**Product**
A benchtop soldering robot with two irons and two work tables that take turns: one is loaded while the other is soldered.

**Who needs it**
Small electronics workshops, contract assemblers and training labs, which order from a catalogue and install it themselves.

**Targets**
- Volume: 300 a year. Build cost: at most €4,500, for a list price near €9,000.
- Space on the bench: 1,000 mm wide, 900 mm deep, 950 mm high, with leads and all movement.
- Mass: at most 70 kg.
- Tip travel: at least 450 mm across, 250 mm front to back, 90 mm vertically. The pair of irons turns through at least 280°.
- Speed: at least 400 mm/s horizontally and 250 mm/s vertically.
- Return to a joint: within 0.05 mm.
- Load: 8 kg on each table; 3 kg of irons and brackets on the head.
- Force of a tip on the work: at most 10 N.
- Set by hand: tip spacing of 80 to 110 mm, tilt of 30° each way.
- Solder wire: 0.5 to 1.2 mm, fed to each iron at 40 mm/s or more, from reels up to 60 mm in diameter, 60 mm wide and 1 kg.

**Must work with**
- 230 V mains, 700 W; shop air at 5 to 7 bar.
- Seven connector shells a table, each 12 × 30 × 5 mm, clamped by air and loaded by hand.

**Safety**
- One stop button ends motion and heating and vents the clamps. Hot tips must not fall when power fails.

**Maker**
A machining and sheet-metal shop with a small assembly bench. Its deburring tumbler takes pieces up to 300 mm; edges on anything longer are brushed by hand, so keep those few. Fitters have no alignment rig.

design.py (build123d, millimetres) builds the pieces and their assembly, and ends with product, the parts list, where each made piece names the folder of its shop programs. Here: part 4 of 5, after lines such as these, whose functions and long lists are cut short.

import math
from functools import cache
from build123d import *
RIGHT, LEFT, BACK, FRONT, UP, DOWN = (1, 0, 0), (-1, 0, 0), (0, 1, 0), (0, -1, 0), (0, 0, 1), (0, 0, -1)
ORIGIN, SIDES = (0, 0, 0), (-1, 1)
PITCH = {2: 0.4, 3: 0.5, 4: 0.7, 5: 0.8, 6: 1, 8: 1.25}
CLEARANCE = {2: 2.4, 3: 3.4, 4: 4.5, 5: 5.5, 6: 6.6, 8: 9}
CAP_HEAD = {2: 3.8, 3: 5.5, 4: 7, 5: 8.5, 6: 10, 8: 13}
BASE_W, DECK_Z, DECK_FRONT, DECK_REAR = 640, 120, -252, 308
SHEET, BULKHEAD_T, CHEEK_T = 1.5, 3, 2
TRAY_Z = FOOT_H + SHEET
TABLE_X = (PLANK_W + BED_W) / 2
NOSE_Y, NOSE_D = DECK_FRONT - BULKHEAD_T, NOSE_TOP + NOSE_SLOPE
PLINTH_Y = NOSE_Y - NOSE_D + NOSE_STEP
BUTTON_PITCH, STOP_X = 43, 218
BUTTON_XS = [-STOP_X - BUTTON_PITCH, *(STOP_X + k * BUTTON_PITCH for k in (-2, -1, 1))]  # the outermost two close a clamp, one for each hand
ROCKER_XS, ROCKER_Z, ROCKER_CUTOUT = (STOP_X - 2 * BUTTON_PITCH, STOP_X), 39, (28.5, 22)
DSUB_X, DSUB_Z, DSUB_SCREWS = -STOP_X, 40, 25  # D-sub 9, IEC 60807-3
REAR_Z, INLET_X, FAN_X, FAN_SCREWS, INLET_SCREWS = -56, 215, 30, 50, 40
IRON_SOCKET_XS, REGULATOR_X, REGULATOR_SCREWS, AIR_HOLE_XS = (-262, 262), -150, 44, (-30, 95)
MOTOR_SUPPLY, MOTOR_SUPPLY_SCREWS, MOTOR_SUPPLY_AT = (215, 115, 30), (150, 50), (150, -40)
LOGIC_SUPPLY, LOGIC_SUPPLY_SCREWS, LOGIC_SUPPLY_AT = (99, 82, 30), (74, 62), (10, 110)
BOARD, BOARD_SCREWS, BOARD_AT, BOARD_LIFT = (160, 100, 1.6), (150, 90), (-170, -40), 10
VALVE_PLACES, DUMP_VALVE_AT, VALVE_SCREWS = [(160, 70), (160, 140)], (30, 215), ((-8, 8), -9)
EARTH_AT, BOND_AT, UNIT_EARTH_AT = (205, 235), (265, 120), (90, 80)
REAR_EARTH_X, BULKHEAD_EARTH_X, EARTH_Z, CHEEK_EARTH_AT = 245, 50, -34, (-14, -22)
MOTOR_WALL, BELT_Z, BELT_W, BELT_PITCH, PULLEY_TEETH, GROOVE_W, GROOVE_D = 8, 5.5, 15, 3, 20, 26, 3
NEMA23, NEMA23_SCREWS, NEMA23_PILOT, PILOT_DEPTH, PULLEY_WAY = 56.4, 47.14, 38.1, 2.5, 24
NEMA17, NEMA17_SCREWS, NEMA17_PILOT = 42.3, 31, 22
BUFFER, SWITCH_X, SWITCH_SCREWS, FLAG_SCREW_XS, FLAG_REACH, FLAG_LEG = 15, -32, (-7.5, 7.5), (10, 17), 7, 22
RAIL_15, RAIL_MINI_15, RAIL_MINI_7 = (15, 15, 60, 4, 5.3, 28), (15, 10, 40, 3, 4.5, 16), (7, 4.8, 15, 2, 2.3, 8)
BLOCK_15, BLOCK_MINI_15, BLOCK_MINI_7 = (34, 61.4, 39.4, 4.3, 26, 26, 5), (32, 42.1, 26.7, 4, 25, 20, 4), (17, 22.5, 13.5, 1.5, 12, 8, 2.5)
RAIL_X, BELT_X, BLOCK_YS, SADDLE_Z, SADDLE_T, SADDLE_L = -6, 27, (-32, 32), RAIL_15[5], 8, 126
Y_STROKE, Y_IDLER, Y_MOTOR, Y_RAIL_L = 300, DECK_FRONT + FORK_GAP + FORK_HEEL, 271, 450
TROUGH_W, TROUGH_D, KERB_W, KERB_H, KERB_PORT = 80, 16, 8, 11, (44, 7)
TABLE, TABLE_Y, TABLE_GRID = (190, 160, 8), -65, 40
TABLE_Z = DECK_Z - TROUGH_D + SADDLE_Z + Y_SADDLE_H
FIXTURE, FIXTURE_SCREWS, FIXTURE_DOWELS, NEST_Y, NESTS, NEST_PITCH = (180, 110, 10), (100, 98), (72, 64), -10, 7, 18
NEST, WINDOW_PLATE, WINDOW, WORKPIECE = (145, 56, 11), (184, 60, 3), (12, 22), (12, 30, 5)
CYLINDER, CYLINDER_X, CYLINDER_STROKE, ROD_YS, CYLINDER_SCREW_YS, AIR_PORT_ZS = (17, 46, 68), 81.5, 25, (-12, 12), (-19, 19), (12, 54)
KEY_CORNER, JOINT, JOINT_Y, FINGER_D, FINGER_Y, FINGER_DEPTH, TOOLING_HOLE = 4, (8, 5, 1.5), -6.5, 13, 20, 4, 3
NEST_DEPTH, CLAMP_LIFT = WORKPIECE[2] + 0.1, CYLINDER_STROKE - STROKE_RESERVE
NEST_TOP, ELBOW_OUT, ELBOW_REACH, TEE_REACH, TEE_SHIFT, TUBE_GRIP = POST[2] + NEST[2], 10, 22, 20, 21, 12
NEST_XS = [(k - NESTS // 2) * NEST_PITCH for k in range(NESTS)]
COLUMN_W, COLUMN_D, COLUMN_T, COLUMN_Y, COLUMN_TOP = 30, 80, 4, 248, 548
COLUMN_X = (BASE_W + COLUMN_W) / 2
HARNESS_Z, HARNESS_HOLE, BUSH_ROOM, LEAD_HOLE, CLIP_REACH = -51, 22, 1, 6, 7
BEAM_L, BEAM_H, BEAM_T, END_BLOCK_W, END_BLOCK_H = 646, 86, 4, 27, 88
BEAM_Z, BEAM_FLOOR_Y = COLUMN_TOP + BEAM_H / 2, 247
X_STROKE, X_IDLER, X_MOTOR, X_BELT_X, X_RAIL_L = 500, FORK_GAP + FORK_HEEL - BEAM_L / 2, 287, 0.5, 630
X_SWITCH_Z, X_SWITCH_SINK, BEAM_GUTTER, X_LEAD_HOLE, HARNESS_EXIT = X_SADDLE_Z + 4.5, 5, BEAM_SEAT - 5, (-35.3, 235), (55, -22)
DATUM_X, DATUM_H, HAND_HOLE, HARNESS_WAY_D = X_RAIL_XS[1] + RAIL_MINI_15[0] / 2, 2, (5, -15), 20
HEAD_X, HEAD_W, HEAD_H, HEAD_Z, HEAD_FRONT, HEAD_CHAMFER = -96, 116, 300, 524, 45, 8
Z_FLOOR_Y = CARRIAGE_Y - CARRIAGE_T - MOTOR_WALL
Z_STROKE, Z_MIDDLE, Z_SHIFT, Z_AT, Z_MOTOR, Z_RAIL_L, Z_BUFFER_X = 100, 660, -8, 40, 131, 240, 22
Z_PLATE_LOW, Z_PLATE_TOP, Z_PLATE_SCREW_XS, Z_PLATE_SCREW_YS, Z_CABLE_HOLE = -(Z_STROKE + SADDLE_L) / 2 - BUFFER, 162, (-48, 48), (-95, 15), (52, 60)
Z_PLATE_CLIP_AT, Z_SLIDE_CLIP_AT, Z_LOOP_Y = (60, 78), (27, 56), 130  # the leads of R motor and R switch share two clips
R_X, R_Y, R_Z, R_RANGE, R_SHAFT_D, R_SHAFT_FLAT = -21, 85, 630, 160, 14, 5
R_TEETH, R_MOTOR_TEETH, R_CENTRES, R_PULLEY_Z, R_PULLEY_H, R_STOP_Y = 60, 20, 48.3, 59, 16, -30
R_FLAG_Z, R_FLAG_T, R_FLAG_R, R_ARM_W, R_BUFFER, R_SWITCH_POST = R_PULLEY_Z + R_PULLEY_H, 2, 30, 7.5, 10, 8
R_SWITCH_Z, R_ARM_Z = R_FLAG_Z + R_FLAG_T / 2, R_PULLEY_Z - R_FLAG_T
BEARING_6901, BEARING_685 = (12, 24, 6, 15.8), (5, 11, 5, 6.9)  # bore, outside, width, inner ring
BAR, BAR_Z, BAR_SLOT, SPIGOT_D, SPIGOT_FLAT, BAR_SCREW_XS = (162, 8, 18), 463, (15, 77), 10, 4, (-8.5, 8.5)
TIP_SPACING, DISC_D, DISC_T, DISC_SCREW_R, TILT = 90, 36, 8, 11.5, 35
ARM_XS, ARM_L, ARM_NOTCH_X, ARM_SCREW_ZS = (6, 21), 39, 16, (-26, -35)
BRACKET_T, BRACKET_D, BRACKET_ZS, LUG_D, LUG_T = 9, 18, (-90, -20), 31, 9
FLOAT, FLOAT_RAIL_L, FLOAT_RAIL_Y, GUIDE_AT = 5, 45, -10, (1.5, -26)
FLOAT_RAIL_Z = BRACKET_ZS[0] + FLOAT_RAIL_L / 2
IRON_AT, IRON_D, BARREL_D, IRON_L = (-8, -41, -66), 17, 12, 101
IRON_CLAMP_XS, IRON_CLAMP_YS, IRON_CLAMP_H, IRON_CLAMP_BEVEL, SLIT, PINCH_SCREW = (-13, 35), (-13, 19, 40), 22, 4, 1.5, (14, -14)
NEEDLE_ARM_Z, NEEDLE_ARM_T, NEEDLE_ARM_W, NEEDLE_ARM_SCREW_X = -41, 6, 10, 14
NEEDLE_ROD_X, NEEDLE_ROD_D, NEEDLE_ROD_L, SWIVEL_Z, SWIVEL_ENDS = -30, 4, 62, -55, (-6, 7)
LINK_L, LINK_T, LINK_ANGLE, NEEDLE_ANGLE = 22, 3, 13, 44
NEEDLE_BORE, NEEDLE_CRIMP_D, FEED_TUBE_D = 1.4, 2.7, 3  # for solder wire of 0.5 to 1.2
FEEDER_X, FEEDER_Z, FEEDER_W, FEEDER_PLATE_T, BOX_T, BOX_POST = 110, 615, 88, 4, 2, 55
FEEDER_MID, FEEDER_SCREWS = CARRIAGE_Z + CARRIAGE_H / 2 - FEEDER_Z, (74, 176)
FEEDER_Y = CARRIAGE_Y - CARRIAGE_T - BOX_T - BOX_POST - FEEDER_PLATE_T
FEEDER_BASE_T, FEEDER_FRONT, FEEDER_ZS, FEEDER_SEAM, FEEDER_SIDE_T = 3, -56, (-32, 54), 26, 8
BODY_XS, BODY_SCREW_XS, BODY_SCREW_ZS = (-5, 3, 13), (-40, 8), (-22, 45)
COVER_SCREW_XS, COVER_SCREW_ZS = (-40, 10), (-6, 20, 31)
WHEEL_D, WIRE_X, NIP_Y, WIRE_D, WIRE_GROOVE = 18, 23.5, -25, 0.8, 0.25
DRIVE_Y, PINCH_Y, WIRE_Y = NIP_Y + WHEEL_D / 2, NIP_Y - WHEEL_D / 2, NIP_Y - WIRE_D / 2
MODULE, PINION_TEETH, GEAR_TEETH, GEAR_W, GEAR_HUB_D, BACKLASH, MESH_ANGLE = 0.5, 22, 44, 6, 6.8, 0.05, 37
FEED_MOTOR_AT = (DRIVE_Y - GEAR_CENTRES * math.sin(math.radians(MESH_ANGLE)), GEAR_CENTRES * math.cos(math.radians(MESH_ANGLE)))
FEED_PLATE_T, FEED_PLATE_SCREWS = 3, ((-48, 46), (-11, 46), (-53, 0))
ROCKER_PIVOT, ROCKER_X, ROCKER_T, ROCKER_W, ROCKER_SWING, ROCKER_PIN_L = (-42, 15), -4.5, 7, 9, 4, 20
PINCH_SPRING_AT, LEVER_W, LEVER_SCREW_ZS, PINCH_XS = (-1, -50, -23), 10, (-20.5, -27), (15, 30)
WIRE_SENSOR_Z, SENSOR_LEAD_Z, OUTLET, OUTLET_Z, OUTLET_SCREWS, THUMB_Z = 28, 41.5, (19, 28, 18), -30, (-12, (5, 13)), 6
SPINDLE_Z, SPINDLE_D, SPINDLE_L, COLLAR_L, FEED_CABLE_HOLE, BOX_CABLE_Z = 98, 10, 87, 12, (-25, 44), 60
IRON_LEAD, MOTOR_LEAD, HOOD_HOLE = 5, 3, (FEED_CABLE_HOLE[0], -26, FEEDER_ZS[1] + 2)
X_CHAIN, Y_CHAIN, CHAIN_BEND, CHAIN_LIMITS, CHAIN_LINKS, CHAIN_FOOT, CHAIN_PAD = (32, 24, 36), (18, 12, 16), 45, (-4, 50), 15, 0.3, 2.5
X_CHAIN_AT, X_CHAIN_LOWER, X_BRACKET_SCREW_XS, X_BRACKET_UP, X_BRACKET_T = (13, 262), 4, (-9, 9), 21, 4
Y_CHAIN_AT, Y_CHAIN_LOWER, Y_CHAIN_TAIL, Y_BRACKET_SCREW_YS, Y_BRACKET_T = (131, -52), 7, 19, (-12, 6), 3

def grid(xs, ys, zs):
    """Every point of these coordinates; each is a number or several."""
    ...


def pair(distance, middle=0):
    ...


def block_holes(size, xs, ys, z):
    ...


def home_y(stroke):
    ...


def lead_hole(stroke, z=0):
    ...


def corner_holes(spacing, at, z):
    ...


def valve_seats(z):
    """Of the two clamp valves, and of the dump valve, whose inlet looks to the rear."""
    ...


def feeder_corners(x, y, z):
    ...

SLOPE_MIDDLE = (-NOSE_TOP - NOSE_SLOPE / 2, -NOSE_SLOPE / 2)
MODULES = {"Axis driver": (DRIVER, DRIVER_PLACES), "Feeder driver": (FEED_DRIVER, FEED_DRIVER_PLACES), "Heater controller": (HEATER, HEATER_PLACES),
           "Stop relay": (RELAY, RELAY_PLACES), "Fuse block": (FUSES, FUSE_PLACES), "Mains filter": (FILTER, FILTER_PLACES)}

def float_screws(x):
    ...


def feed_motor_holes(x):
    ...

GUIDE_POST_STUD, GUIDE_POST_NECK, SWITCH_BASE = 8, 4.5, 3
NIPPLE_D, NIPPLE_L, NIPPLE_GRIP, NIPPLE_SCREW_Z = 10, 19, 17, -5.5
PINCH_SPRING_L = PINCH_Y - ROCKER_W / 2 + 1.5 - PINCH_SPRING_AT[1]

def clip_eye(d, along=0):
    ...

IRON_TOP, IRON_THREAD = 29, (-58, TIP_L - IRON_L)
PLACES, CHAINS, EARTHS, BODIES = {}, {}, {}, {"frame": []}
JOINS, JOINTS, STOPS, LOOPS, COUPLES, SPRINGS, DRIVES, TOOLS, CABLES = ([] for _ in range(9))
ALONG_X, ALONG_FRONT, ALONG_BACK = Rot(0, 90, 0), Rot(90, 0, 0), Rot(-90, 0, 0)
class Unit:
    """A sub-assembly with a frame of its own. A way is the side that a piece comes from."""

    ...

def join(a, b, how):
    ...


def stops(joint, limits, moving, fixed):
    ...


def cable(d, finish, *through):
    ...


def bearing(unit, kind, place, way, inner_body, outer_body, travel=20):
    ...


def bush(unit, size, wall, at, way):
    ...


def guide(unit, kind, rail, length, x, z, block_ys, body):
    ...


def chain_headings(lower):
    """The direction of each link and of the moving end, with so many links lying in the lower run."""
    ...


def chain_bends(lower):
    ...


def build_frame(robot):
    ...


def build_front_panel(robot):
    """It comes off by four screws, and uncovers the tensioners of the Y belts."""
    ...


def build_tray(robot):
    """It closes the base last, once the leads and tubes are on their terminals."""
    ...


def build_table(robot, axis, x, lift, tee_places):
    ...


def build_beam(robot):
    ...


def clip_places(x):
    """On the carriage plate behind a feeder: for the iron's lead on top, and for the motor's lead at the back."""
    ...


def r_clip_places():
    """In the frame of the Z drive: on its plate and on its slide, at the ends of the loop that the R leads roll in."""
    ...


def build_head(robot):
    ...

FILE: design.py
def build_feeder(robot, name, x):
    feed, rotor, rocker, pinch = (f"{name} {part}" for part in ("feed", "feed rotor", "rocker", "pinch wheel"))
    left, floor, right = BODY_XS
    box = robot.at(Pos(HEAD_X + x, FEEDER_Y, FEEDER_Z), "carriage")
    back = FEEDER_PLATE_T + BOX_POST
    tray = box.put_one("Feeder box", (0, back + BOX_T, FEEDER_MID), FRONT, 140)
    bush(box, "12x10", tray, (0, back, FEEDER_MID + BOX_CABLE_Z), FRONT)
    box.seat("Box post", feeder_corners(0, back, FEEDER_MID), FRONT, 70)

    unit = box.aside(f"{name} feeder")
    body = unit.put_one("Feeder body")
    for at in (floor, right - BEARING_685[2]):
        join(bearing(unit, "Small", Pos(at, DRIVE_Y, 0) * ALONG_X, RIGHT, feed, "carriage")[1], body, "press")
    gear_x, mesh = floor - GEAR_W - 1, Rot(MESH_ANGLE, 0, 0) * ALONG_X
    wheel = unit.put_one("Feed wheel", Pos(0, DRIVE_Y, 0) * mesh, RIGHT, body=feed)
    gear = unit.put_one("Feed gear", Pos(gear_x, DRIVE_Y, 0) * mesh, LEFT, body=feed)
    join(gear, wheel, "glue")  # both gears slide on; the flat drives them, and retaining compound keeps them on
    swing = unit.aside(rocker, body=rocker)
    arm = swing.put_one("Pinch rocker", (ROCKER_X, 0, 0))
    join(swing.put_one("Rocker pin", Pos(right - 0.5 - ROCKER_PIN_L, *ROCKER_PIVOT) * ALONG_X, LEFT), arm, "press")
    axle = swing.put_one("Pinch axle", Pos(0, PINCH_Y, 0) * ALONG_X, RIGHT)
    join(axle, arm, "press")  # on a knurl
    swing.put_one("Release lever", (ROCKER_X, 0, 0), LEFT)
    swing.screw("Cap", 3, 16, grid(ROCKER_X - LEVER_W, PINCH_Y, LEVER_SCREW_ZS), LEFT)
    spring = swing.put_one("Pinch spring", Pos(PINCH_SPRING_AT) * ALONG_BACK, FRONT, body="carriage")
    unit.fit(swing, LEFT)
    idler = unit.put_one("Pinch wheel", Pos(0, PINCH_Y, 0) * ALONG_X, RIGHT, body=pinch)
    unit.seat("Wheel washer", [(PINCH_XS[1], PINCH_Y, 0)], RIGHT, body=rocker)
    unit.screw("Cap", 3, 6, [(PINCH_XS[1] + 0.5, PINCH_Y, 0)], RIGHT, rocker)
    unit.screw("Set", 5, 5, [Vector(PINCH_SPRING_AT) + (0, -5, 0)], FRONT)
    drive = unit.aside(f"{name} feeder motor")
    bush(drive, "6x3", drive.put_one("Feeder motor plate", (left, 0, 0)), (left - FEED_PLATE_T, WIRE_Y, SENSOR_LEAD_Z), LEFT)
    flange, turned = Pos(left - FEED_PLATE_T, *FEED_MOTOR_AT), mesh * Rot(0, 0, 180 / PINION_TEETH)
    motor = drive.step(drive.copies("Feed motor", [flange * ALONG_X * Rot(0, 0, -90)]) + drive.copies("Feed rotor", [flange * turned], rotor), LEFT)
    drive.screw("Sunk", 3, 6, feed_motor_holes(left), RIGHT)
    pinion = drive.put_one("Feed pinion", Pos(gear_x, *FEED_MOTOR_AT) * turned, RIGHT, body=rotor)
    join(pinion, motor[1], "glue")
    unit.fit(drive, LEFT)
    unit.screw("Cap", 3, 8, [(left - FEED_PLATE_T, *at) for at in FEED_PLATE_SCREWS], LEFT)
    sensor = [Pos(right, WIRE_Y, WIRE_SENSOR_Z) * ALONG_X * Rot(0, 0, 90)]
    unit.step(unit.copies("Wire sensor", sensor) + unit.copies("Wire sensor lever", sensor), RIGHT)
    for level, z in zip(("lower", "upper"), SWITCH_SCREWS):
        post = unit.aside(f"{name} {level} wire guide", Pos(right + SWITCH_BASE, WIRE_Y, WIRE_SENSOR_Z + z) * ALONG_X * Rot(0, 0, 90))
        post.put("Wire guide")
        post.put("Nut M3", way=DOWN, travel=15)
        unit.fit(post, RIGHT, 20)
    outlet = unit.at(Pos(WIRE_X, WIRE_Y, OUTLET_Z))
    outlet.put("Outlet block", way=RIGHT)
    outlet.screw("Cap", 3, 20, grid(right - WIRE_X + OUTLET[0] - 4, *OUTLET_SCREWS), RIGHT)
    outlet.put("Tube nipple", way=DOWN)
    outlet.screw("Set", 3, 4, [(0, -NIPPLE_D / 2 - 0.2, NIPPLE_SCREW_Z)], FRONT)
    outlet.seat("Thumb screw", [(10.95, 0, THUMB_Z)], RIGHT)
    plate = unit.aside(f"{name} feeder plate")
    wall = plate.put_one("Feeder plate", (0, FEEDER_PLATE_T, 0))
    plate.put("Feeder base", way=FRONT)
    bush(plate, "10x7", wall, (FEED_CABLE_HOLE[0], FEEDER_PLATE_T, FEED_CABLE_HOLE[1]), BACK)
    plate.fit(unit, FRONT)
    plate.put_one("Feeder side", (BODY_SCREW_XS[0], 0, 0), FRONT, 60)
    plate.screw("Sunk", 3, 12, grid(BODY_SCREW_XS, FEEDER_PLATE_T, BODY_SCREW_ZS), BACK)
    bush(plate, "6x3", plate.put_one("Feeder hood", (0, FEEDER_FRONT, 0), FRONT, 60), HOOD_HOLE, UP)
    plate.put_one("Feeder cover", (0, FEEDER_FRONT, 0), FRONT)
    plate.screw("Pan", 2, 5, grid(COVER_SCREW_XS, FEEDER_FRONT - 1, COVER_SCREW_ZS), FRONT)
    spindle = plate.at(Pos(0, 0, SPINDLE_Z) * ALONG_FRONT)
    spindle.put("Spool spindle")
    spindle.screw("Cap", 6, 16, [(0, 0, -FEEDER_PLATE_T)], DOWN)
    spindle.put_one("Spool collar", (0, 0, SPINDLE_L - COLLAR_L))
    spindle.screw("Set", 4, 4, [(0, SPINDLE_D / 2 + 3.95, SPINDLE_L - COLLAR_L / 2)], BACK)
    box.fit(plate, FRONT, 80)
    box.screw("Sunk", 4, 10, feeder_corners(0, 0, FEEDER_MID), FRONT)

    unit.joint(feed, "hinge", feed, (right, DRIVE_Y, 0), RIGHT)
    unit.joint(rotor, "hinge", rotor, (left, *FEED_MOTOR_AT), RIGHT)
    unit.joint(rocker, "hinge", rocker, (0, *ROCKER_PIVOT), LEFT, range=[0, ROCKER_SWING])
    unit.joint(pinch, "hinge", pinch, (WIRE_X, PINCH_Y, 0), RIGHT, rocker)
    stops(rocker, (0, ROCKER_SWING), (idler, axle), (wheel, body))
    COUPLES.append({"follows": rotor, "drive": feed, "ratio": -GEAR_TEETH / PINION_TEETH, "between": [pinion, gear]})
    COUPLES.append({"follows": pinch, "drive": feed, "ratio": -1, "between": [idler, wheel], "friction": True})  # in use the solder wire lies between them
    SPRINGS.append({"copy": spring, "from": ["carriage", unit.point(PINCH_SPRING_AT)], "to": [rocker, unit.point(Vector(PINCH_SPRING_AT) + (0, PINCH_SPRING_L, 0))]})
    DRIVES.append({"joint": feed, "by": motor, "rated": 0.26, "peak": 0.5, "speed": 320, "brake": False})
    return box


def build_holder(bar, side, crossbar, bar_screw):
    """Three screws in a nut strip clamp both settings: the place along the crossbar, and the tilt."""
    other, name = ("left", "right")[::side]
    body, joint = f"{name} iron", f"{name} float"
    place = Pos(side * TIP_SPACING / 2, -SPIGOT_FLAT - BAR[1], 0)
    holder = bar.aside(f"{name} holder", place, f"{name} holder")
    bracket = holder.put_one("Slide bracket")
    seat = holder.at(Plane((ARM_XS[0], FLOAT_RAIL_Y, FLOAT_RAIL_Z), x_dir=FRONT, z_dir=RIGHT).location)
    guide(seat, "Float", RAIL_MINI_7, FLOAT_RAIL_L, 0, 0, FLOAT_RAIL_Z - IRON_AT[2] + IRON_CLAMP_H / 2, body)
    pivot = holder.put_one("Pivot plate", way=RIGHT)
    holder.screw("Cap", 3, 16, [(ARM_NOTCH_X, -DISC_T / 2, ARM_SCREW_ZS[0])], RIGHT)
    holder.screw("Sunk", 3, 20, [(ARM_XS[1], -DISC_T / 2, ARM_SCREW_ZS[1])], RIGHT)
    slide = holder.aside(f"{name} iron clamp", body=body)
    clamp = slide.put_one("Iron clamp", IRON_AT)
    foot = (*GUIDE_AT, IRON_AT[2])
    pin = slide.put_one("Guide pin", foot)
    spring = slide.put_one("Float spring", foot, travel=60)
    holder.fit(slide, DOWN, 90)
    nut = holder.put_one("Lock nut M3", (*GUIDE_AT, BRACKET_ZS[1]), body=body)
    iron = holder.at(Pos(IRON_AT), body)
    iron.screw("Cap", 2, 12, float_screws(IRON_CLAMP_XS[1] - 3), RIGHT)
    handle = iron.put_one("Iron", way=DOWN, travel=60)
    iron.screw("Cap", 3, 16, [(IRON_CLAMP_XS[0] + 3.4, *PINCH_SCREW)], LEFT)
    join(handle, clamp, "clamp")
    # Arm, rod, link and needle are aimed by hand and clamped by their screws; they are listed as set, without joints
    join(iron.put_one("Needle arm", (0, 0, NEEDLE_ARM_Z), DOWN, 60), handle, "clamp")
    arm_z = NEEDLE_ARM_Z + NEEDLE_ARM_T / 2
    iron.screw("Cap", 3, 10, [(NEEDLE_ARM_SCREW_X, NEEDLE_ARM_W / 2, arm_z)], BACK)
    iron.put_one("Tip", (0, 0, -IRON_L), DOWN)
    iron.put("Iron nut", way=DOWN, travel=50)
    iron.put_one("Needle rod", (NEEDLE_ROD_X, 0, SWIVEL_Z - 4), DOWN, 60)
    iron.screw("Set", 3, 5, [(NEEDLE_ROD_X - 7, 0, arm_z)], LEFT)
    upper = Pos(NEEDLE_ROD_X, -0.05, SWIVEL_Z)
    lean = Rot(0, -LINK_ANGLE, 0)
    lower = Pos((upper * lean * Pos(0, 0, -LINK_L)).position) * Rot(0, 180 - NEEDLE_ANGLE, 0)
    link = iron.aside(f"{name} needle link")
    link.put_one("Needle link", upper * lean * Pos(0, SWIVEL_ENDS[1], 0))
    for end in (link.at(upper), link.at(lower)):
        end.put_one("Swivel", ALONG_BACK, FRONT)
        end.screw("Cap", 3, 6, [(0, SWIVEL_ENDS[1] + LINK_T, 0)], BACK)
    needle = link.at(lower * Pos(0, 0.05, 0))
    needle.put("Needle")
    iron.fit(link, DOWN, 12)
    iron.screw("Cap", 3, 5, [(end * Pos(0, -6.95, 0)).position for end in (upper, lower)], FRONT)
    bar.fit(holder, FRONT)
    disc = bar.at(place, f"{name} nut strip")
    strip = disc.put_one("Nut strip", (0, BAR[1], 0), BACK)
    _, middle, outer = disc.screw("Cap", 4, 20, grid((-DISC_SCREW_R, 0, DISC_SCREW_R), -DISC_T, 0), FRONT)[::side]
    spread = [BAR_SCREW_XS[1] + (CAP_HEAD[4] + DISC_D - TIP_SPACING) / 2, BAR_SLOT[1] - TIP_SPACING / 2 - DISC_SCREW_R - 2]
    swing = round(TILT + math.degrees((CLEARANCE[4] - 4) / 2 / DISC_SCREW_R), 1)
    disc.joint(f"{name} spacing", "slide", disc.body, ORIGIN, (side, 0, 0), bar.body, range=spread, holds_by=[strip, crossbar], after={f"{other} spacing": spread[1]})
    disc.joint(f"{name} tilt", "hinge", holder.body, ORIGIN, (0, -side, 0), range=[-swing, swing], holds_by=[middle, pivot], after={f"{other} spacing": spread[1], f"{other} tilt": swing})
    stops(f"{name} spacing", spread, (pivot, outer), (bar_screw, crossbar))
    stops(f"{name} tilt", (-swing, swing), (pivot, pivot), (outer, outer))
    holder.joint(joint, "slide", body, foot, UP, range=[0, FLOAT])
    stops(joint, (0, FLOAT), (nut, pin), (bracket, bracket))
    SPRINGS.append({"copy": spring, "from": [body, holder.point(foot)], "to": [holder.body, holder.point((*GUIDE_AT, BRACKET_ZS[1] - LUG_T))]})
    return iron, needle


def build_robot():
    robot = Unit("robot", Pos(), "frame")
    build_frame(robot)
    build_table(robot, "Y1", -TABLE_X, 0, (-1, 1))
    build_table(robot, "Y2", TABLE_X, CLAMP_LIFT, (0, 0))
    build_beam(robot)
    build_head(robot)
    feeders = [build_feeder(robot, name, x) for name, x in zip(("left", "right"), pair(2 * FEEDER_X))]
    bar = robot.at(Pos(HEAD_X + R_X, R_Y, BAR_Z), "crossbar")
    crossbar = bar.put_one("Crossbar", (0, -SPIGOT_FLAT, 0), FRONT)
    TOOLS.insert(0, {"on": crossbar, "at": bar.point(), "payload_kg": 3})
    bar.put("Shaft clamp", way=BACK)
    bar_screws = bar.screw("Cap", 4, 20, grid(BAR_SCREW_XS, -SPIGOT_FLAT - BAR[1], 0), FRONT)
    holders = [build_holder(bar, side, crossbar, screw) for side, screw in zip(SIDES, bar_screws)]
    build_tray(robot)
    build_front_panel(robot)
    wire_base(robot)
    wire_head(robot, feeders, holders)
    return robot.steps


# Cables and tubes

LEAD, SIGNAL, EARTH, AIR_TUBE, FEED_TUBE = "black rubber", "grey plastic", "#7fb22b plastic", "#dfe1e8 plastic", "#d4d4d6 plastic"
# Headers of the motion board, from its middle: place and number of pins
BOARD_PORTS = {**{name: ((-57 + 19 * k, -42), 4) for k, name in enumerate(("Y1", "Y2", "X", "Z", "R", "left feed", "right feed"))},
               **{f"{name} switch": ((-57 + 19 * k, 42), 3) for k, name in enumerate(("Y1", "Y2", "X", "Z", "R", "left feed", "right feed"))},
               "supply": ((68, 28), 2), "relays": ((68, 17), 2), "dump valve": ((68, 6), 2), "Y1 valve": ((68, -5), 2), "Y2 valve": ((68, -16), 2), "stop": ((66, -28), 5),
               "buttons": ((-65, -27), 5), "pendant": ((-66, -14), 4), "heaters": ((-67, 25), 3), "ready": ((-68, 12), 2)}
DUCT_Z, TAG_REACH = 86, 5.6
RAIL_LEAD, BRANCH_LEAD, AXIS_LEAD, R_LEAD = 8, 5.5, 5.5, 4  # 2 x 2.5, 2 x 0.75, 4 x 0.5 and 4 x 0.25 square mm
# In the harness the other leads lie round that of the X motor, at this radius and these angles
LANE_R, LANES = 6, {"R": 12, "right feed switch": 50, "right feed": 82, "X switch": 110, "brake": 138, "Z": 180, "left feed": 222, "Z switch": 256, "R switch": 295, "left feed switch": 334}


def rounded(unit, radius, *corners):
    """The points of a cable that runs straight between corners, and round each at this radius."""
    line = [Vector(c) for c in corners]
    line = [p for p, before in zip(line, [None] + line) if before is None or (p - before).length > 0.01]
    legs = [b - a for a, b in zip(line, line[1:])]
    through = [unit.via(line[0], legs[0].normalized())]
    for k, (p, a, b) in enumerate(zip(line[1:], legs, legs[1:])):
        cut = min(radius * math.tan(math.radians(a.get_angle(b)) / 2), a.length * (0.48 if k else 0.95), b.length * (0.48 if k < len(legs) - 2 else 0.95))
        if cut > 0.5:
            through += [unit.via(p - a.normalized() * cut, a.normalized()), unit.via(p + b.normalized() * cut, b.normalized())]
    return through + [unit.via(line[-1], legs[-1].normalized())]


def hanging(unit, first, last, *points):
    """A free loop from one fixed point to another, through points given with the body that they follow."""
    line = [Vector(first[1]), *(Vector(p) for _, p in points), Vector(last[1])]
    return [first, *(unit.via(p, (after - before).normalized(), body) for (body, p), before, after in zip(points, line, line[2:])), last]


def terminal(piece, k=0, along=0):
    size, places = MODULES[piece]
    return places[k][0] + size[0] / 2 - 4, places[k][1] + along, TRAY_Z + 15


def supply_terminal(size, at, along):
    return at[0] + size[0] / 2 - 8, at[1] + along, TRAY_Z + 16


def header(name):
    (x, y), _ = BOARD_PORTS[name]
    return BOARD_AT[0] + x, BOARD_AT[1] + y, TRAY_Z + BOARD_LIFT + BOARD[2]


def over(at, z=DUCT_Z):
    x, y, *_ = at
    return x, y, z


def air_line(table, line, tee, lane):
    """From a tee's branch through the table's chain and a grommet to its valve."""
    axis = table.body.split()[0]
    k, robot = ("Y1", "Y2").index(axis), Unit("robot", Pos(), "frame")
    links = [[body, list((place * Pos(Y_CHAIN[0] / 2, 2.3 * lane, 1.2)).position), list(-place.x_axis.direction)] for body, place in CHAINS[axis][::-1]]
    (x, y, z), (tee_x, tee_y, tee_z) = links[0][1], tee.point()
    back = line.point()[1] + CYLINDER[1] / 2 + 26 + 4 * lane
    on_table = rounded(robot.at(Pos(), table.body), 16, (tee_x, tee_y + 8, tee_z), (tee_x, back, tee_z), (x, back, z + 16), (x, y + 22, z), (x, y + 12, z))
    hole_x, (valve_x, valve_y), low, rear_z = AIR_HOLE_XS[k] + 2.3 * lane, VALVE_PLACES[k], DECK_Z + 7.5, DECK_Z + REAR_Z
    out, inside = DECK_REAR + 34 + 2.5 * lane, valve_y + 42 + 2.5 * lane
    to_valve = rounded(robot, 14, (x, Y_CHAIN_AT[1] + 10, low), (x, out, low), (hole_x, out, low - 14), (hole_x, out, rear_z), (hole_x, 200, rear_z),
                       (hole_x, inside, rear_z + 6), (valve_x - 60, inside, rear_z + 6), (valve_x + 9.5 * lane, inside, TRAY_Z + 9), (valve_x + 9.5 * lane, valve_y + 7, TRAY_Z + 9))
    cable(4, AIR_TUBE, *on_table, *links, *to_valve)


def wire_base(robot):
    def lead(d, finish, start, end, *between, z=DUCT_Z):
        cable(d, finish, *rounded(robot, 3.5 * d, start, over(start, z), *(over(p, z) for p in between), over(end, z), end))

    def laid(d, finish, *corners):
        cable(d, finish, *rounded(robot, 3.5 * d, *corners))

    def motor_rail(along):
        return supply_terminal(MOTOR_SUPPLY, MOTOR_SUPPLY_AT, along)

    def logic_rail(along):
        return supply_terminal(LOGIC_SUPPLY, LOGIC_SUPPLY_AT, along)

    rear_z, tabs, behind = DECK_Z + REAR_Z, DECK_REAR - 29, PLINTH_Y + 26
    line_in, line_out, mains_tag = terminal("Mains filter", 0, 15), terminal("Mains filter", 0, -15), EARTHS["mains"][0] + (TAG_REACH, 0, 0)
    laid(5, LEAD, (INLET_X + 7, tabs, rear_z + 3), (INLET_X + 7, tabs - 22, rear_z + 3), over(line_in, rear_z + 8), line_in)
    laid(2.5, EARTH, (INLET_X, tabs, rear_z + 7), (INLET_X, tabs - 18, rear_z + 7), over(mains_tag, rear_z), mains_tag)
    ways = {"rear panel": [(0, -16, 0)], "frame": [(BOND_AT[0] - BULKHEAD_EARTH_X, 25, -10), (0, 25, 0)], "front panel": [(-70, 45, -45), (-70, 0, -45), (-25, 0, -45), (-25, 0, 0)]}
    for k, (start, (name, corners)) in enumerate(zip(EARTHS["bonds"], ways.items())):
        start, end = start + Vector(0, TAG_REACH, 0).rotate(Axis.Z, 120 * k), EARTHS[name][0] + (0, 0, TAG_REACH)
        laid(2.5, EARTH, start, over(start, DUCT_Z - 6), *(end + corner for corner in corners), end)
    cases = terminal("Mains filter", 0, 5), motor_rail(-19), logic_rail(-5), terminal("Heater controller", 0, -35), terminal("Heater controller", 1, -35)
    for k, (start, end) in enumerate(zip(EARTHS["units"], cases)):
        lead(2.5, EARTH, start + Vector(TAG_REACH, 0, 0).rotate(Axis.Z, 45 - 72 * k), end, z=DUCT_Z - 8)
    loads = (motor_rail(-38), logic_rail(-24)), (terminal("Stop relay", 1, 5),)
    for x, ends in zip(ROCKER_XS, loads):
        laid(5, LEAD, line_out, over(line_out), (x, -150, DUCT_Z), (x, -245, ROCKER_Z + 5.5), (x, behind, ROCKER_Z + 5.5))
        for end, z in zip(ends, (DUCT_Z - 12, DUCT_Z - 6)):
            laid(5, LEAD, (x + 10, behind, ROCKER_Z + 5.5), (x + 10, -245, ROCKER_Z + 5.5), (x + 10, -205, z), (x + 10, -110, z), over(end, z), end)
    for k, x in enumerate(IRON_SOCKET_XS):
        lead(5, LEAD, terminal("Stop relay", 1, -15), terminal("Heater controller", k, -50), z=DUCT_Z - 6)
        for d, finish, along, z in ((5, LEAD, 50, 0), (2.5, EARTH, -35, 4)):
            start = terminal("Heater controller", k, along)
            laid(d, finish, start, over(start, DUCT_Z + z), (start[0], 222, DUCT_Z + z), (x, 222, DUCT_Z + z), (x, 270, rear_z + z), (x, DECK_REAR - 9, rear_z + z))
        lead(4, SIGNAL, header("heaters"), terminal("Heater controller", k, -10), z=DUCT_Z - 2)
        lead(3, SIGNAL, header("relays"), terminal("Stop relay", k, -5), z=DUCT_Z - 14)
    lead(RAIL_LEAD, LEAD, motor_rail(28), terminal("Stop relay", 0, 15))
    lead(RAIL_LEAD, LEAD, terminal("Stop relay", 0, -15), terminal("Fuse block", 0, 35))
    lead(3, LEAD, logic_rail(14), header("supply"), (-45, 30))
    laid(2.5, LEAD, logic_rail(24), over(logic_rail(24)), (FAN_X + 28, 255, DUCT_Z - 20), (FAN_X + 28, DECK_REAR - 25, DUCT_Z - 20))
    drivers = [("Axis driver", k) for k in range(5)] + [("Feeder driver", k) for k in range(2)]
    for k, (name, driver) in enumerate(zip(BOARD_PORTS, drivers)):
        lead(BRANCH_LEAD, LEAD, terminal("Fuse block", 0, 10 * k - 35), terminal(*driver, 25), z=DUCT_Z - 10)
        lead(3, SIGNAL, header(name), terminal(*driver, -25), z=DUCT_Z - 18)
    chain = [header("ready"), *(terminal("Axis driver", k, -40) for k in range(5))]
    for start, end in zip(chain, chain[1:]):
        lead(3, SIGNAL, start, end, z=DUCT_Z - 22)
    *valves, dump = (robot.at(place) for place in valve_seats(TRAY_Z))
    air_z, outside, inlet = rear_z - 3.6, DECK_REAR + 22, dump.point((0, -7, 9))
    laid(4, AIR_TUBE, (REGULATOR_X + 8, outside, rear_z), (REGULATOR_X + 50, outside, rear_z), (AIR_HOLE_XS[0], outside, air_z), (AIR_HOLE_XS[0], 262, air_z), (inlet[0], 262, inlet[2]), inlet)
    for name, valve in zip(("Y1", "Y2", "dump"), (*valves, dump)):
        lead(4, SIGNAL, header(f"{name} valve"), valve.point((56, 28, 20)), z=DUCT_Z - 4)
    for valve, x in zip(valves, (9.5, -9.5)):
        turn = dump.point((x - 52, 44 + x / 2, 9))
        laid(4, AIR_TUBE, dump.point((x, 7, 9)), dump.point((x, 44 + x / 2, 9)), turn, (turn[0], *valve.point((0, -29, 9))[1:]), valve.point((0, -29, 9)), valve.point((0, -7, 9)))
    for k, (axis, x) in enumerate((("Y1", -TABLE_X), ("Y2", TABLE_X))):
        start, leads_z, floor = terminal("Axis driver", k), DECK_Z - TROUGH_D - MOTOR_WALL - 51.5, DECK_Z - TROUGH_D
        laid(AXIS_LEAD, LEAD, start, over(start), (x + BELT_X, 40, DUCT_Z), (x + BELT_X, 222, DUCT_Z), (x + BELT_X, 222, leads_z), (x + BELT_X, Y_MOTOR - NEMA23 / 2 + 3, leads_z))
        hole, port = Vector(lead_hole(Y_STROKE, floor + 7)) + (x, 0, 0), header(f"{axis} switch")
        laid(4, SIGNAL, (x + SWITCH_X - 5, home_y(Y_STROKE) + 3.2, floor + 7), hole, over(hole), over(port), port)
    slope = robot.at(Pos(0, NOSE_Y + SLOPE_MIDDLE[0], DECK_Z + SLOPE_MIDDLE[1]) * Rot(45, 0, 0))
    for x, depth, name in [(x + 4.75, 37, "buttons") for x in BUTTON_XS[:3]] + [(BUTTON_XS[3] - 4.75, 37, "buttons"), (STOP_X + 4, 44, "stop")]:
        laid(4, SIGNAL, slope.point((x, 0, -depth)), slope.point((x, 0, -52)), (x, -112, 66), (min(x, BOARD_AT[0]), -112, 66), over(header(name), 66), header(name))
    laid(4, SIGNAL, (DSUB_X, PLINTH_Y + 8, DSUB_Z), (DSUB_X, -268, DSUB_Z), (DSUB_X, -245, DUCT_Z - 14), over(header("pendant"), DUCT_Z - 14), header("pendant"))


def wire_head(robot, feeders, holders):
    head, slide = robot.at(Pos(), "carriage"), robot.at(Pos(), "Z slide")
    void_y, wall_z = BEAM_FLOOR_Y - HARNESS_EXIT[1], DECK_Z + HARNESS_Z

    def lane(name):
        return LANE_R * math.cos(math.radians(LANES[name])), LANE_R * math.sin(math.radians(LANES[name]))

    def riser(start, a, b):
        """Corners from the tray through the right column into the back of the beam, in one lane of the bundle."""
        x, front, back, z = COLUMN_X - 2 - b, COLUMN_Y + 4 - a, BEAM_FLOOR_Y - HAND_HOLE[1] + 2.5 - a, BEAM_Z + HAND_HOLE[0] - b
        return [start, over(start, DUCT_Z + b), (235 + a, 170, DUCT_Z + b), (235 + a, COLUMN_Y - a, wall_z + b), (x + 4, COLUMN_Y - a, wall_z + b), (x, front, COLUMN_TOP - 60),
                (x, front, COLUMN_TOP + 14), (x, back, COLUMN_TOP + 32), (x, back, z), (COLUMN_X - 70, void_y - a, z)]

    def harness(d, finish, start, name, corners, *rest):
        (a, b), radius = lane(name), max(12, 3 * d)
        links = [[body, list((place * Pos(X_CHAIN[0] / 2, -1.4 * a, b / 2 + 2.5)).position), list(place.x_axis.direction)] for body, place in CHAINS["X"]]
        (_, y, low), (x, _, high), way_out = links[0][1], links[-1][1], (b - HARNESS_EXIT[0], void_y - a)
        fixed = rounded(robot, radius, *riser(start, a, b), over(way_out, BEAM_Z + HAND_HOLE[0] - b), over(way_out, low), (X_CHAIN_AT[0] - X_CHAIN[0], y, low), (X_CHAIN_AT[0] - 8, y, low))
        cable(d, finish, *fixed, *links, *rounded(head, radius, (x - 12, y, high), (x - 52 + a, y, high), (x - 52 + a, 222 + b / 2, high), *corners), *rest)

    def on_z_plate(x, y, z):
        return HEAD_X + Z_SHIFT + x, Z_FLOOR_Y - z, Z_MIDDLE + y

    leads = NEMA23 / 2 - X_MOTOR, BEAM_FLOOR_Y + MOTOR_WALL + 51.5, BEAM_Z + X_BELT_X
    cable(AXIS_LEAD, LEAD, *rounded(robot, 3 * AXIS_LEAD, *riser(terminal("Axis driver", 2), 0, 0), (leads[0] + 15, void_y, leads[2]), (leads[0] + 15, *leads[1:]), (leads[0] - 3, *leads[1:])))
    x, z, gutter = -X_LEAD_HOLE[1], BEAM_Z + X_LEAD_HOLE[0], BEAM_FLOOR_Y - BEAM_GUTTER - 2
    cable(3, SIGNAL, *rounded(robot, 10, *riser(header("X switch"), *lane("X switch")), (x + 30, void_y, z + 12), (x, BEAM_FLOOR_Y + 12, z), (x, gutter - 7, z),
                              (x - 50, gutter, z - 1.8), (3 - BEAM_L / 2, gutter, z - 1.8), (3 - BEAM_L / 2, BEAM_FLOOR_Y - X_SWITCH_Z + 3.2, z - 1.8)))
    for d, along, name, z in ((AXIS_LEAD, 0, "Z", -MOTOR_WALL - 51.5), (3, 40, "brake", -MOTOR_WALL - 66)):
        harness(d, LEAD, terminal("Axis driver", 3, along), name, [on_z_plate(-50, Z_MOTOR - 43, z), on_z_plate(BELT_X, Z_MOTOR - 43, z), on_z_plate(BELT_X, Z_MOTOR - 26, z)])
    harness(4, SIGNAL, header("Z switch"), "Z switch", [*(on_z_plate(*lead_hole(Z_STROKE, z)) for z in (-35, 7)), on_z_plate(SWITCH_X - 5, home_y(Z_STROKE) + 3.2, 7)])

    # The leads of R motor and R switch lie side by side in both clips, and roll in an upright loop between them
    spindle, radius = Vector(HEAD_X + R_X, R_Y, R_Z), 3 * R_LEAD
    eyes = [Vector(on_z_plate(*(place * Pos(clip_eye(2 * R_LEAD))).position)) for place in r_clip_places()]
    for finish, start, name, dx, end in ((LEAD, terminal("Axis driver", 4), "R", R_LEAD / 2, (R_CENTRES, NEMA17 / 2 - 3, 14.5)), (SIGNAL, header("R switch"), "R switch", -R_LEAD / 2, (3.2, 34, R_SWITCH_Z + 5))):
        fixed, moving = (eye + (dx, 0, 0) for eye in eyes)
        rise, fall = (Vector(over(eye, Z_MIDDLE + Z_LOOP_Y)) for eye in (fixed, moving))
        behind, end = on_z_plate(Z_CABLE_HOLE[0] + dx, Z_CABLE_HOLE[1] - 2, -45 - 2 * dx), spindle + end
        loop = head.via(rise, UP), head.via((rise + fall) / 2 + (0, 0, (fall - rise).length / 2), (fall - rise).normalized()), slide.via(fall, DOWN)
        harness(R_LEAD, finish, start, name, [behind, over(fixed, behind[2]), fixed], *loop, *rounded(slide, radius, moving, over(moving, end.Z), end))

    # A wire sensor's lead runs through the feeder's box; the motor's lead arches from its clip into the hood
    arches = ([(-254, 188, 712), (-305, 185, 715), (-345, 120, 719), (-288, 90, 708), (-248, 86, 697)], [(-26, 194, 728), (-34, 165, 737), (-31, 100, 729), (-18, 86, 695)])
    clips = [[head.at(place) for place in clip_places(x)] for x in pair(2 * FEEDER_X)]
    for k, (name, box, (_, clip), arch) in enumerate(zip(("left", "right"), feeders, clips, arches)):
        (x, z), entry = FEED_CABLE_HOLE, FEEDER_MID + BOX_CABLE_Z
        inside = [(0, 92, entry), (0, 32, entry), (x, 32, z), (x, -10, z), (x + 6, WIRE_Y, SENSOR_LEAD_Z), (BODY_XS[2] + 2, WIRE_Y, SENSOR_LEAD_Z)]
        harness(4, SIGNAL, header(f"{name} feed switch"), f"{name} feed switch", [box.point(p) for p in inside])
        loop = hanging(robot, clip.via(clip_eye(MOTOR_LEAD, -5), FRONT), box.via(Vector(HOOD_HOLE) + (0, 0, 3), DOWN), *(("carriage", p) for p in arch))
        harness(MOTOR_LEAD, LEAD, terminal("Feeder driver", k), f"{name} feed", [clip.point(p) for p in ((-CLIP_REACH, 22, 32), clip_eye(MOTOR_LEAD, 22), clip_eye(MOTOR_LEAD, 4))],
                *loop, box.via(Vector(HOOD_HOLE) + (0, 0, -4), DOWN), box.via((x - 8, FEED_MOTOR_AT[0], FEED_MOTOR_AT[1] + NEMA17 / 2), DOWN))

    # The feed tubes hang in free loops, as the iron leads do before and behind their clips
    # A lead has 575 before its clip, where Z and R take up 526 at most, and over 1000 behind it, where X takes up 922
    rising = ((("Z slide", (-165, 20, 468)), ("Z slide", (-130, -70, 532)), ("carriage", (-125, -110, 608)), ("carriage", (-150, -65, 678)), ("carriage", (-172, 60, 732))),
              (("Z slide", (-86, 20, 466)), ("Z slide", (-73, -70, 533)), ("carriage", (-47, -110, 594)), ("carriage", (-19, -70, 660)), ("carriage", (-20, 60, 732))))
    falling = ((("carriage", (-250, 305, 690)), ("carriage", (-276, 324, 522)),
                *(("frame", p) for p in ((-294, 324, 391), (-293, 327, 292), (-316, 350, 175), (-325, 400, 55), (-300, 470, 20), (-262, 440, 55)))),
               (("carriage", (16, 290, 738)), ("carriage", (19, 324, 517)),
                *(("frame", p) for p in ((31, 324, 434), (70, 324, 366), (112, 328, 265), (166, 340, 203), (205, 400, 60), (228, 465, 20), (262, 435, 55)))))
    looping = ((("carriage", (-193, 90, 520)), ("carriage", (-155, 112, 511)), ("Z slide", (-124, 128, 478)), ("Z slide", (-142, 128, 426)), ("crossbar", (-208, 104, 456)), ("crossbar", (-233, 66, 422)), ("crossbar", (-242, 40, 376))),
               (("carriage", (30, 100, 462)), ("Z slide", (7, 138, 389)), ("Z slide", (-37, 160, 350)), ("crossbar", (-105, 140, 348)), ("crossbar", (-148, 80, 358)), ("crossbar", (-142, 40, 352))))
    for box, (iron, needle), (clip, _), up, down, loop, x in zip(feeders, holders, clips, rising, falling, looping, IRON_SOCKET_XS):
        before, behind = (clip.via(clip_eye(IRON_LEAD, y), BACK) for y in pair(12))
        cable(IRON_LEAD, LEAD, *hanging(robot, iron.via((0, 0, IRON_TOP), UP), before, *up), *hanging(robot, behind, robot.via((x, DECK_REAR + BULKHEAD_T + 42, DECK_Z + REAR_Z), FRONT), *down))
        seated, free = (box.via((WIRE_X, WIRE_Y, OUTLET_Z - NIPPLE_L + z), DOWN) for z in (NIPPLE_GRIP, -2))
        cable(FEED_TUBE_D, FEED_TUBE, seated, *hanging(robot, free, needle.via((0, 0, -20), UP), *loop), needle.via((0, 0, -11), UP))



def chain_pose(axis, size, lower, travel):
    def reach(lying):
        return size[0] * sum(math.cos(math.radians(a)) for a in chain_headings(lying))

    low, high = 0, CHAIN_LINKS - 3
    for _ in range(30):
        middle = (low + high) / 2
        low, high = (middle, high) if reach(middle) - reach(lower) < travel else (low, middle)
    turns = [round(now - drawn, 2) for now, drawn in zip(chain_bends(middle), chain_bends(lower))]
    return {f"{axis} chain {k + 1}": turns[k] for k in range(1, CHAIN_LINKS - 2)}

def soldering_cycle():
    under = R_Y - SPIGOT_FLAT - BAR[1] + IRON_AT[1] - TABLE_Y - NEST_Y - JOINT_Y
    down = TABLE_Z + TABLE[2] + FIXTURE[2] + NEST_TOP - NEST_DEPTH + WORKPIECE[2] - JOINT[2] + 0.1 - (BAR_Z + IRON_AT[2] - IRON_L)
    first = NEST_XS[0] - TABLE_X - (HEAD_X + R_X - TIP_SPACING / 2 + IRON_AT[0])

    def solder(fed):
        press, ease = ({"Z": down - give, "left float": give, "right float": give} for give in (1, 0))
        return [(0.25, {"Z": down}), (0.05, press), (0.25, {"left feed": fed, "right feed": fed}), (0.05, ease)]

    moves = [(0.7, {"Y1": under, "X": first, "Y2 clamp": -CLAMP_LIFT}), *solder(60), (0.2, {"Z": down + 20}), (0.2, {"X": first + NEST_PITCH}), *solder(120),
             (0.3, {"Z": 8}), (0.7, {"X": first + TABLE_X, "R": 90, "Y1": 0, "Y2": under}), (0.7, {"X": first + 2 * TABLE_X, "R": 0, "Y1": -60, "Y1 clamp": CLAMP_LIFT}),
             *solder(180), (0.3, {"Z": 0}), (1, {"X": 0, "Y1": 0, "Y2": 0, "Y1 clamp": 0, "Y2 clamp": 0})]
    chains = {"X": (X_CHAIN, X_CHAIN_LOWER, 1), "Y1": (Y_CHAIN, Y_CHAIN_LOWER, -1), "Y2": (Y_CHAIN, Y_CHAIN_LOWER, -1)}
    pose, show = {}, []
    for seconds, goal in moves:
        parts = max([1] + [math.ceil(abs(goal[axis] - pose.get(axis, 0)) / (size[0] / 4)) for axis, (size, _, _) in chains.items() if axis in goal])
        for k in range(1, parts + 1):
            move = {joint: round(pose.get(joint, 0) + (to - pose.get(joint, 0)) * k / parts, 2) for joint, to in goal.items()}
            for axis, (size, lower, sense) in chains.items():
                if axis in goal:
                    move.update(chain_pose(axis, size, lower, sense * move[axis]))
            show.append({"move": move, "seconds": round(seconds / parts, 3), "steady": parts > 1})
        pose.update(goal)
    return show


# Bill of materials

ALU, PROFILE, STEEL, STAINLESS, BRASS = "aluminium 6061-T6", "aluminium 6063-T6", "steel DC01", "stainless steel 304", "brass C360"
SILVER, GOLD, PALE, GREY = "#c3c7cf anodised aluminium", "#a39a2e anodised aluminium", "#cfd1d6 paint", "#80858f paint"
BLACK, VIOLET, RUBBER = "black plastic", "#4b3596 plastic", "black rubber"
SCREW_STANDARDS = {"Cap": "ISO4762", "Button": "ISO7380", "Sunk": "ISO10642", "Pan": "ISO7045", "Set": "ISO4026"}


def made(folder, material, finish):
    return {"folder": folder, "material": material, "finish": finish}


def bought(name, material=None, finish=None, grams=None, **more):
    return {"bought": name, **({"material": material, "finish": finish, "grams": grams} if material else {}), **more}


def tapped(points, way, m, depth, pitch=None):
    return [{"male": False, "d": m, "pitch": pitch or PITCH[m], "from": list(p), "to": list(Vector(p) - Vector(way) * depth)} for p in points]


def stud(m, start, end, pitch=None):
    return [{"male": True, "d": m, "pitch": pitch or PITCH[m], "from": [0, 0, start], "to": [0, 0, end]}]


def block_threads(rail, size):
    return tapped(block_holes(size, 0, 0, rail[5]), UP, rail[3], size[6])


def screws():
    kinds = [name.split() for name in PLACES if " screw M" in name]
    return {f"{head} screw {size}": {"bought": f"{SCREW_STANDARDS[head]} {size}", "finish": "blackened steel" if head in ("Cap", "Set") else "stainless steel"} for head, _, size in kinds}


NEMA17_THREADS = tapped(corner_holes((NEMA17_SCREWS, NEMA17_SCREWS), ORIGIN, 0), UP, 3, 5)
PIECES = {
    "Front bulkhead": made("front_bulkhead", STEEL, PALE),
    "Y bed": made("y_bed", PROFILE, SILVER),
    "Idler fork": made("idler_fork", ALU, SILVER),
    "Belt clamp": made("belt_clamp", ALU, SILVER),
    "Belt jaw": made("belt_jaw", STAINLESS, "stainless steel"),
    "Y saddle": made("y_saddle", ALU, SILVER),
    "Home flag": made("home_flag", STAINLESS, "stainless steel"),
    "End stop": made("end_stop", ALU, SILVER),
    "Deck plank": made("deck_plank", PROFILE, SILVER),
    "Left side wall": made("left_side_wall", PROFILE, SILVER),
    "Right side wall": made("right_side_wall", PROFILE, SILVER),
    "Column": made("column", PROFILE, SILVER),
    "Bolt sleeve": made("bolt_sleeve", ALU, "aluminium"),
    "Rear panel": made("rear_panel", STEEL, PALE),
    "Y cover": made("y_cover", PROFILE, SILVER),
    "Y end plate": made("y_end_plate", ALU, SILVER),
    "Table": made("table", ALU, SILVER),
    "Y chain bracket": made("y_chain_bracket", "aluminium 5052-H32", SILVER),
    "Fixture base": made("fixture_base", ALU, SILVER),
    "Fixture post": made("fixture_post", ALU, SILVER),
    "Nest": made("nest", "phenolic laminate", "#352d29 plastic"),
    "Window plate": made("window_plate", ALU, "#3b383c anodised aluminium"),
    "Beam": made("beam", PROFILE, SILVER),
    "X belt clamp": made("x_belt_clamp", ALU, SILVER),
    "X saddle": made("x_saddle", ALU, SILVER),
    "Right end block": made("right_end_block", ALU, SILVER),
    "Left end block": made("left_end_block", ALU, SILVER),
    "X cover": made("x_cover", PROFILE, SILVER),
    "Carriage plate": made("carriage_plate", ALU, SILVER),
    "Z plate": made("z_plate", ALU, SILVER),
    "X chain bracket": made("x_chain_bracket", "aluminium 5052-H32", SILVER),
    "Z slide": made("z_slide", ALU, SILVER),
    "R housing": made("r_housing", ALU, SILVER),
    "R inner spacer": made("r_inner_spacer", ALU, SILVER),
    "R motor plate": made("r_motor_plate", ALU, SILVER),
    "R shaft": made("r_shaft", "stainless steel 303", "stainless steel"),
    "R pulley spacer": made("r_pulley_spacer", "stainless steel 303", "stainless steel"),
    "R stop arm": made("r_stop_arm", STAINLESS, "stainless steel"),
    "R flag": made("r_flag", STAINLESS, "stainless steel"),
    "Head floor": made("head_floor", ALU, SILVER),
    "Head cover": made("head_cover", STEEL, GREY),
    "Head lid": made("head_lid", STEEL, GREY),
    "Feeder box": made("feeder_box", "aluminium 5052-H32", SILVER),
    "Feeder body": made("feeder_body", ALU, "#8b8679 anodised aluminium"),
    "Feed wheel": made("feed_wheel", "stainless steel 420", "stainless steel"),
    "Feed gear": made("feed_gear", BRASS, "brass"),
    "Pinch rocker": made("pinch_rocker", ALU, SILVER),
    "Pinch axle": made("pinch_axle", "stainless steel 303", "stainless steel"),
    "Release lever": made("release_lever", "acetal (POM)", "white plastic"),
    "Pinch spring": made("pinch_spring", "stainless steel 304", "stainless steel"),
    "Pinch wheel": made("pinch_wheel", BRASS, "brass"),
    "Feeder motor plate": made("feeder_motor_plate", ALU, SILVER),
    "Feed pinion": made("feed_pinion", BRASS, "brass"),
    "Wire guide": made("wire_guide", "stainless steel 303", "stainless steel"),
    "Outlet block": made("outlet_block", ALU, SILVER),
    "Tube nipple": made("tube_nipple", ALU, SILVER),
    "Feeder plate": made("feeder_plate", ALU, SILVER),
    "Feeder base": made("feeder_base", STAINLESS, "#8b8679 stainless steel"),
    "Feeder side": made("feeder_side", ALU, "#8b8679 anodised aluminium"),
    "Feeder hood": made("feeder_hood", STAINLESS, "#8b8679 stainless steel"),
    "Feeder cover": made("feeder_cover", STAINLESS, "#8b8679 stainless steel"),
    "Spool spindle": made("spool_spindle", ALU, SILVER),
    "Spool collar": made("spool_collar", ALU, SILVER),
    "Crossbar": made("crossbar", ALU, "#6f7178 anodised aluminium"),
    "Shaft clamp": made("shaft_clamp", ALU, "#6f7178 anodised aluminium"),
    "Slide bracket": made("slide_bracket", ALU, GOLD),
    "Pivot plate": made("pivot_plate", ALU, GOLD),
    "Iron clamp": made("iron_clamp", ALU, GOLD),
    "Guide pin": made("guide_pin", "stainless steel 303", "stainless steel"),
    "Float spring": made("float_spring", "stainless steel 304", "stainless steel"),
    "Needle arm": made("needle_arm", STAINLESS, "stainless steel"),
    "Needle rod": made("needle_rod", "stainless steel 303", "stainless steel"),
    "Needle link": made("needle_link", STAINLESS, "stainless steel"),
    "Swivel": made("swivel", "stainless steel 303", "stainless steel"),
    "Nut strip": made("nut_strip", STAINLESS, "stainless steel"),
    "Floor tray": made("floor_tray", STEEL, PALE),
    "Tray rib": made("tray_rib", STEEL, PALE),
    "Motion board": made("motion_board", "FR4", "green plastic"),
    "Front panel": made("front_panel", STEEL, PALE),
    "Left cheek": made("left_cheek", STEEL, PALE),
    "Right cheek": made("right_cheek", STEEL, PALE),
    "Earth tag": bought("ring terminal M4, bare", "copper", "tin", 0.35),
    "Toothed washer": bought("serrated lock washer DIN 6798 A, 4.3 x 8 x 0.5", "spring steel", "zinc steel", 0.13),
    "Nut M4": bought("ISO4032 M4"),
    "Cable bush 6x8": bought("nylon cable bush 6 x 8, flanged", "PA6", BLACK, 0.16),
    "Dowel": bought("ISO2338 4x10"),
    "Y rail": bought("profile rail and carriage 15, standard, 450 long, two carriages, 11.4 kN", "bearing steel", "ground steel", 652),
    "Y block": bought("profile rail and carriage 15, standard, 450 long, two carriages, 11.4 kN", "bearing steel", "ground steel", 180, threads=block_threads(RAIL_15, BLOCK_15)),
    "Optical switch": bought("slotted optical switch 5 to 24 V, NPN, 6 mm slot", "PBT", BLACK, 4),
    "Axis motor": bought("NEMA stepper motor 23, 56 x 56, D shaft 8, 1.2 N m, 2.8 A", "laminated steel", "black paint", 530),
    "Axis rotor": bought("NEMA stepper motor 23, 56 x 56, D shaft 8, 1.2 N m, 2.8 A", "steel", "ground steel", 170),
    "Drive pulley": bought("timing pulley HTD 3M, 20 teeth, 15 mm belt, bore 8, without hub, two set screws M4", "aluminium", "aluminium", 11, threads=tapped([(8, 0, BELT_Z)], RIGHT, 4, 4) + tapped([(0, 8, BELT_Z)], BACK, 4, 4)),
    "Idler": bought("toothed idler pulley HTD 3M, 20 teeth, 15 mm belt, seats 11", "aluminium", "aluminium", 10),
    "Small bearing inner ring": bought("BEARING 685"),
    "Small bearing outer ring": bought("BEARING 685"),
    "Idler spacer": bought("spacer tube 5 x 7 x 9", "steel", "steel", 1.2),
    "Idler shim": bought("shim ring 5 x 7 x 0.5", "steel", "steel", 0.07),
    "Idler pin": bought("parallel pin 5 h8 x 30", "steel", "ground steel", 4.6),
    "Y belt": bought("timing belt round-tooth 3 mm, 15 wide, open-ended, 1032 long, 344 teeth", "rubber", RUBBER, 38, flexible=True),
    "Hole plug": bought("rubber blanking plug for a hole of 22", "rubber", RUBBER, 1.6),
    "Washer M8": bought("ISO7089 M8"),
    "Lock nut M8": bought("ISO7040 M8"),
    "Cable bush 22x36": bought("nylon cable bush 22 x 36, flanged", "PA6", BLACK, 2.4),
    "Mains inlet": bought("IEC appliance inlet C14, 10 A, with fuse T 5 A, screwed, 6.3 mm tabs", "PA6", BLACK, 18),
    "Fan": bought("axial fan 60 x 60 x 25, 24 V 2 W, 38 m3/h", "PBT", BLACK, 64),
    "Lock nut M4": bought("ISO10511 M4"),
    "Iron socket": bought("circular panel socket GX16, 5 pins", "zinc", "chrome", 9, threads=stud(16, 0, -12, 1)),
    "Socket nut": bought("panel nut M16 x 1", "brass", "chrome", 3, threads=tapped([ORIGIN], DOWN, 16, 3, 1)),
    "Iron plug": bought("circular cable plug GX16, 5 pins", "zinc", "chrome", 16),
    "Grommet": bought("rubber grommet 12 x 16, panel 3", "rubber", RUBBER, 1),
    "Regulator": bought("air filter regulator with gauge and bracket, 0.5 to 7 bar, push-in inlet 6 and outlet 4", "aluminium", "black paint", 190),
    "Y chain fixed end": bought("drag chain 9 x 10, pitch 18, with end brackets", "PA6", BLACK, 28.5),
    "Y chain link": bought("drag chain 9 x 10, pitch 18, with end brackets", "PA6", BLACK, 1.5),
    "Y chain moving end": bought("drag chain 9 x 10, pitch 18, with end brackets", "PA6", BLACK, 1.5, threads=tapped([(Y_CHAIN[0] / 2, 0, -Y_CHAIN[1] / 2 - CHAIN_PAD)], DOWN, 3, 6)),
    "Cylinder": bought("twin-rod air cylinder 10 x 25, double-acting, ports M5", "aluminium", "aluminium", 125, threads=tapped(grid(0, CYLINDER_SCREW_YS, 0), DOWN, 3, 7) + tapped(grid(0, -CYLINDER[1] / 2, AIR_PORT_ZS), FRONT, 5, 4.5)),
    "Cylinder rod": bought("twin-rod air cylinder 10 x 25, double-acting, ports M5", "stainless steel", "stainless steel", 15, threads=tapped([(0, 0, NEST_TOP)], UP, 3, 8)),
    "Elbow collet": bought("flow-control push-in elbow M5, tube 4", "acetal (POM)", VIOLET, 0.4),
    "Elbow stem": bought("flow-control push-in elbow M5, tube 4", "brass", "brass", 6, threads=stud(5, 0, -3.5)),
    "Elbow body": bought("flow-control push-in elbow M5, tube 4", "PBT", BLACK, 2),
    "Clamp strip": bought("high-temperature silicone sponge strip 3 x 2, 122 long, 300 C", "foam", "#a8452f rubber", 0.2),
    "Workpiece": bought("connector shell to be soldered", "brass", "tin", 2, prop=True),
    "Tee": bought("push-in tee, tube 4", "PBT", BLACK, 5),
    "Tee collet": bought("push-in tee, tube 4", "acetal (POM)", VIOLET, 0.4),
    "Short air tube": bought("polyurethane air tube 4 x 2.5, 42 long", "TPU", AIR_TUBE, 0.39, tube=4, flexible=True),
    "Long air tube": bought("polyurethane air tube 4 x 2.5, 84 long", "TPU", AIR_TUBE, 0.77, tube=4, flexible=True),
    "Middle air tube": bought("polyurethane air tube 4 x 2.5, 63 long", "TPU", AIR_TUBE, 0.58, tube=4, flexible=True),
    "Cable bush 5x28": bought("nylon cable bush 5 x 28, flanged", "PA6", BLACK, 0.39),
    "Cable bush 22x12": bought("nylon cable bush 22 x 12, flanged", "PA6", BLACK, 0.95),
    "X rail": bought("profile rail and carriage miniature 15, standard, 630 long, two carriages, 4.61 kN", "bearing steel", "ground steel", 668),
    "X block": bought("profile rail and carriage miniature 15, standard, 630 long, two carriages, 4.61 kN", "bearing steel", "ground steel", 59, threads=block_threads(RAIL_MINI_15, BLOCK_MINI_15)),
    "X belt": bought("timing belt round-tooth 3 mm, 15 wide, open-ended, 1206 long, 402 teeth", "rubber", RUBBER, 44, flexible=True),
    "Buffer": bought("rubber buffer 15 x 15 with stud M4 x 8", "rubber", RUBBER, 5, threads=stud(4, 0, -8)),
    "X chain fixed end": bought("drag chain 18 x 24, pitch 32, with end brackets", "PA6", BLACK, 11),
    "X chain link": bought("drag chain 18 x 24, pitch 32, with end brackets", "PA6", BLACK, 11),
    "X chain moving end": bought("drag chain 18 x 24, pitch 32, with end brackets", "PA6", BLACK, 11, threads=tapped([(X_CHAIN[0] / 2, 0, -X_CHAIN[1] / 2 - CHAIN_PAD)], DOWN, 3, 6)),
    "Iron lead clip": bought("nylon P-clip for cable 5, screw M3", "PA6", BLACK, 0.22),
    "Motor lead clip": bought("nylon P-clip for cable 3, screw M3", "PA6", BLACK, 0.19),
    "R lead clip": bought("nylon P-clip for cable 8, screw M3", "PA6", BLACK, 0.3),
    "Cable bush 12x10": bought("nylon cable bush 12 x 10, flanged", "PA6", BLACK, 0.44),
    "Z rail": bought("profile rail and carriage 15, standard, 240 long, two carriages, 11.4 kN", "bearing steel", "ground steel", 348),
    "Z block": bought("profile rail and carriage 15, standard, 240 long, two carriages, 11.4 kN", "bearing steel", "ground steel", 180, threads=block_threads(RAIL_15, BLOCK_15)),
    "Z motor": bought("NEMA stepper motor 23, 56 x 56, D shaft 8, 1.2 N m, 2.8 A, with spring-applied brake 2 N m 24 V", "laminated steel", "black paint", 880),
    "Z rotor": bought("NEMA stepper motor 23, 56 x 56, D shaft 8, 1.2 N m, 2.8 A, with spring-applied brake 2 N m 24 V", "steel", "ground steel", 170),
    "Z belt": bought("timing belt round-tooth 3 mm, 15 wide, open-ended, 504 long, 168 teeth", "rubber", RUBBER, 18, flexible=True),
    "R bearing inner ring": bought("BEARING 6901"),
    "R bearing outer ring": bought("BEARING 6901"),
    "R wave spring": bought("wave spring washer for bearing 6901, 23.6 x 19 x 0.3, 3.5 high when free, 65 N at 1.5", "spring steel", "steel", 0.36, flexible=True),
    "R buffer": bought("rubber buffer 10 x 10 with stud M4 x 6", "rubber", RUBBER, 2, threads=stud(4, 0, -6)),
    "R pulley": bought("timing pulley GT2, 60 teeth, 6 mm belt, bore 12", "aluminium", "aluminium", 30, threads=tapped([(11, 0, 3.5)], RIGHT, 3, 5)),
    "R nut": bought("ISO4035 M12x1"),
    "R motor": bought("NEMA stepper motor 17, 42 x 40, D shaft 5, 0.42 N m, 1.7 A", "laminated steel", "black paint", 215, threads=NEMA17_THREADS),
    "R rotor": bought("NEMA stepper motor 17, 42 x 40, D shaft 5, 0.42 N m, 1.7 A", "steel", "ground steel", 65),
    "R motor pulley": bought("timing pulley GT2, 20 teeth, 6 mm belt, bore 5", "aluminium", "aluminium", 6, threads=tapped([(7, 0, 3.5)], RIGHT, 3, 4.5)),
    "R belt": bought("timing belt round-tooth 2 mm, 6 wide, endless, 180 long, 90 teeth", "rubber", RUBBER, 1.5, flexible=True),
    "Switch post": bought("hexagon standoff M3 x 8, male and female", "brass", "brass", 1.8, threads=stud(3, 0, -6) + tapped([(0, 0, R_SWITCH_POST)], UP, 3, 6)),
    "Box post": bought("hexagon standoff M4 x 55, male and female", "brass", "brass", 19, threads=stud(4, 0, -8) + tapped([(0, 0, BOX_POST)], UP, 4, 8)),
    "Rocker pin": bought("ISO2338 4x20"),
    "Wheel washer": bought("ISO7089 M3"),
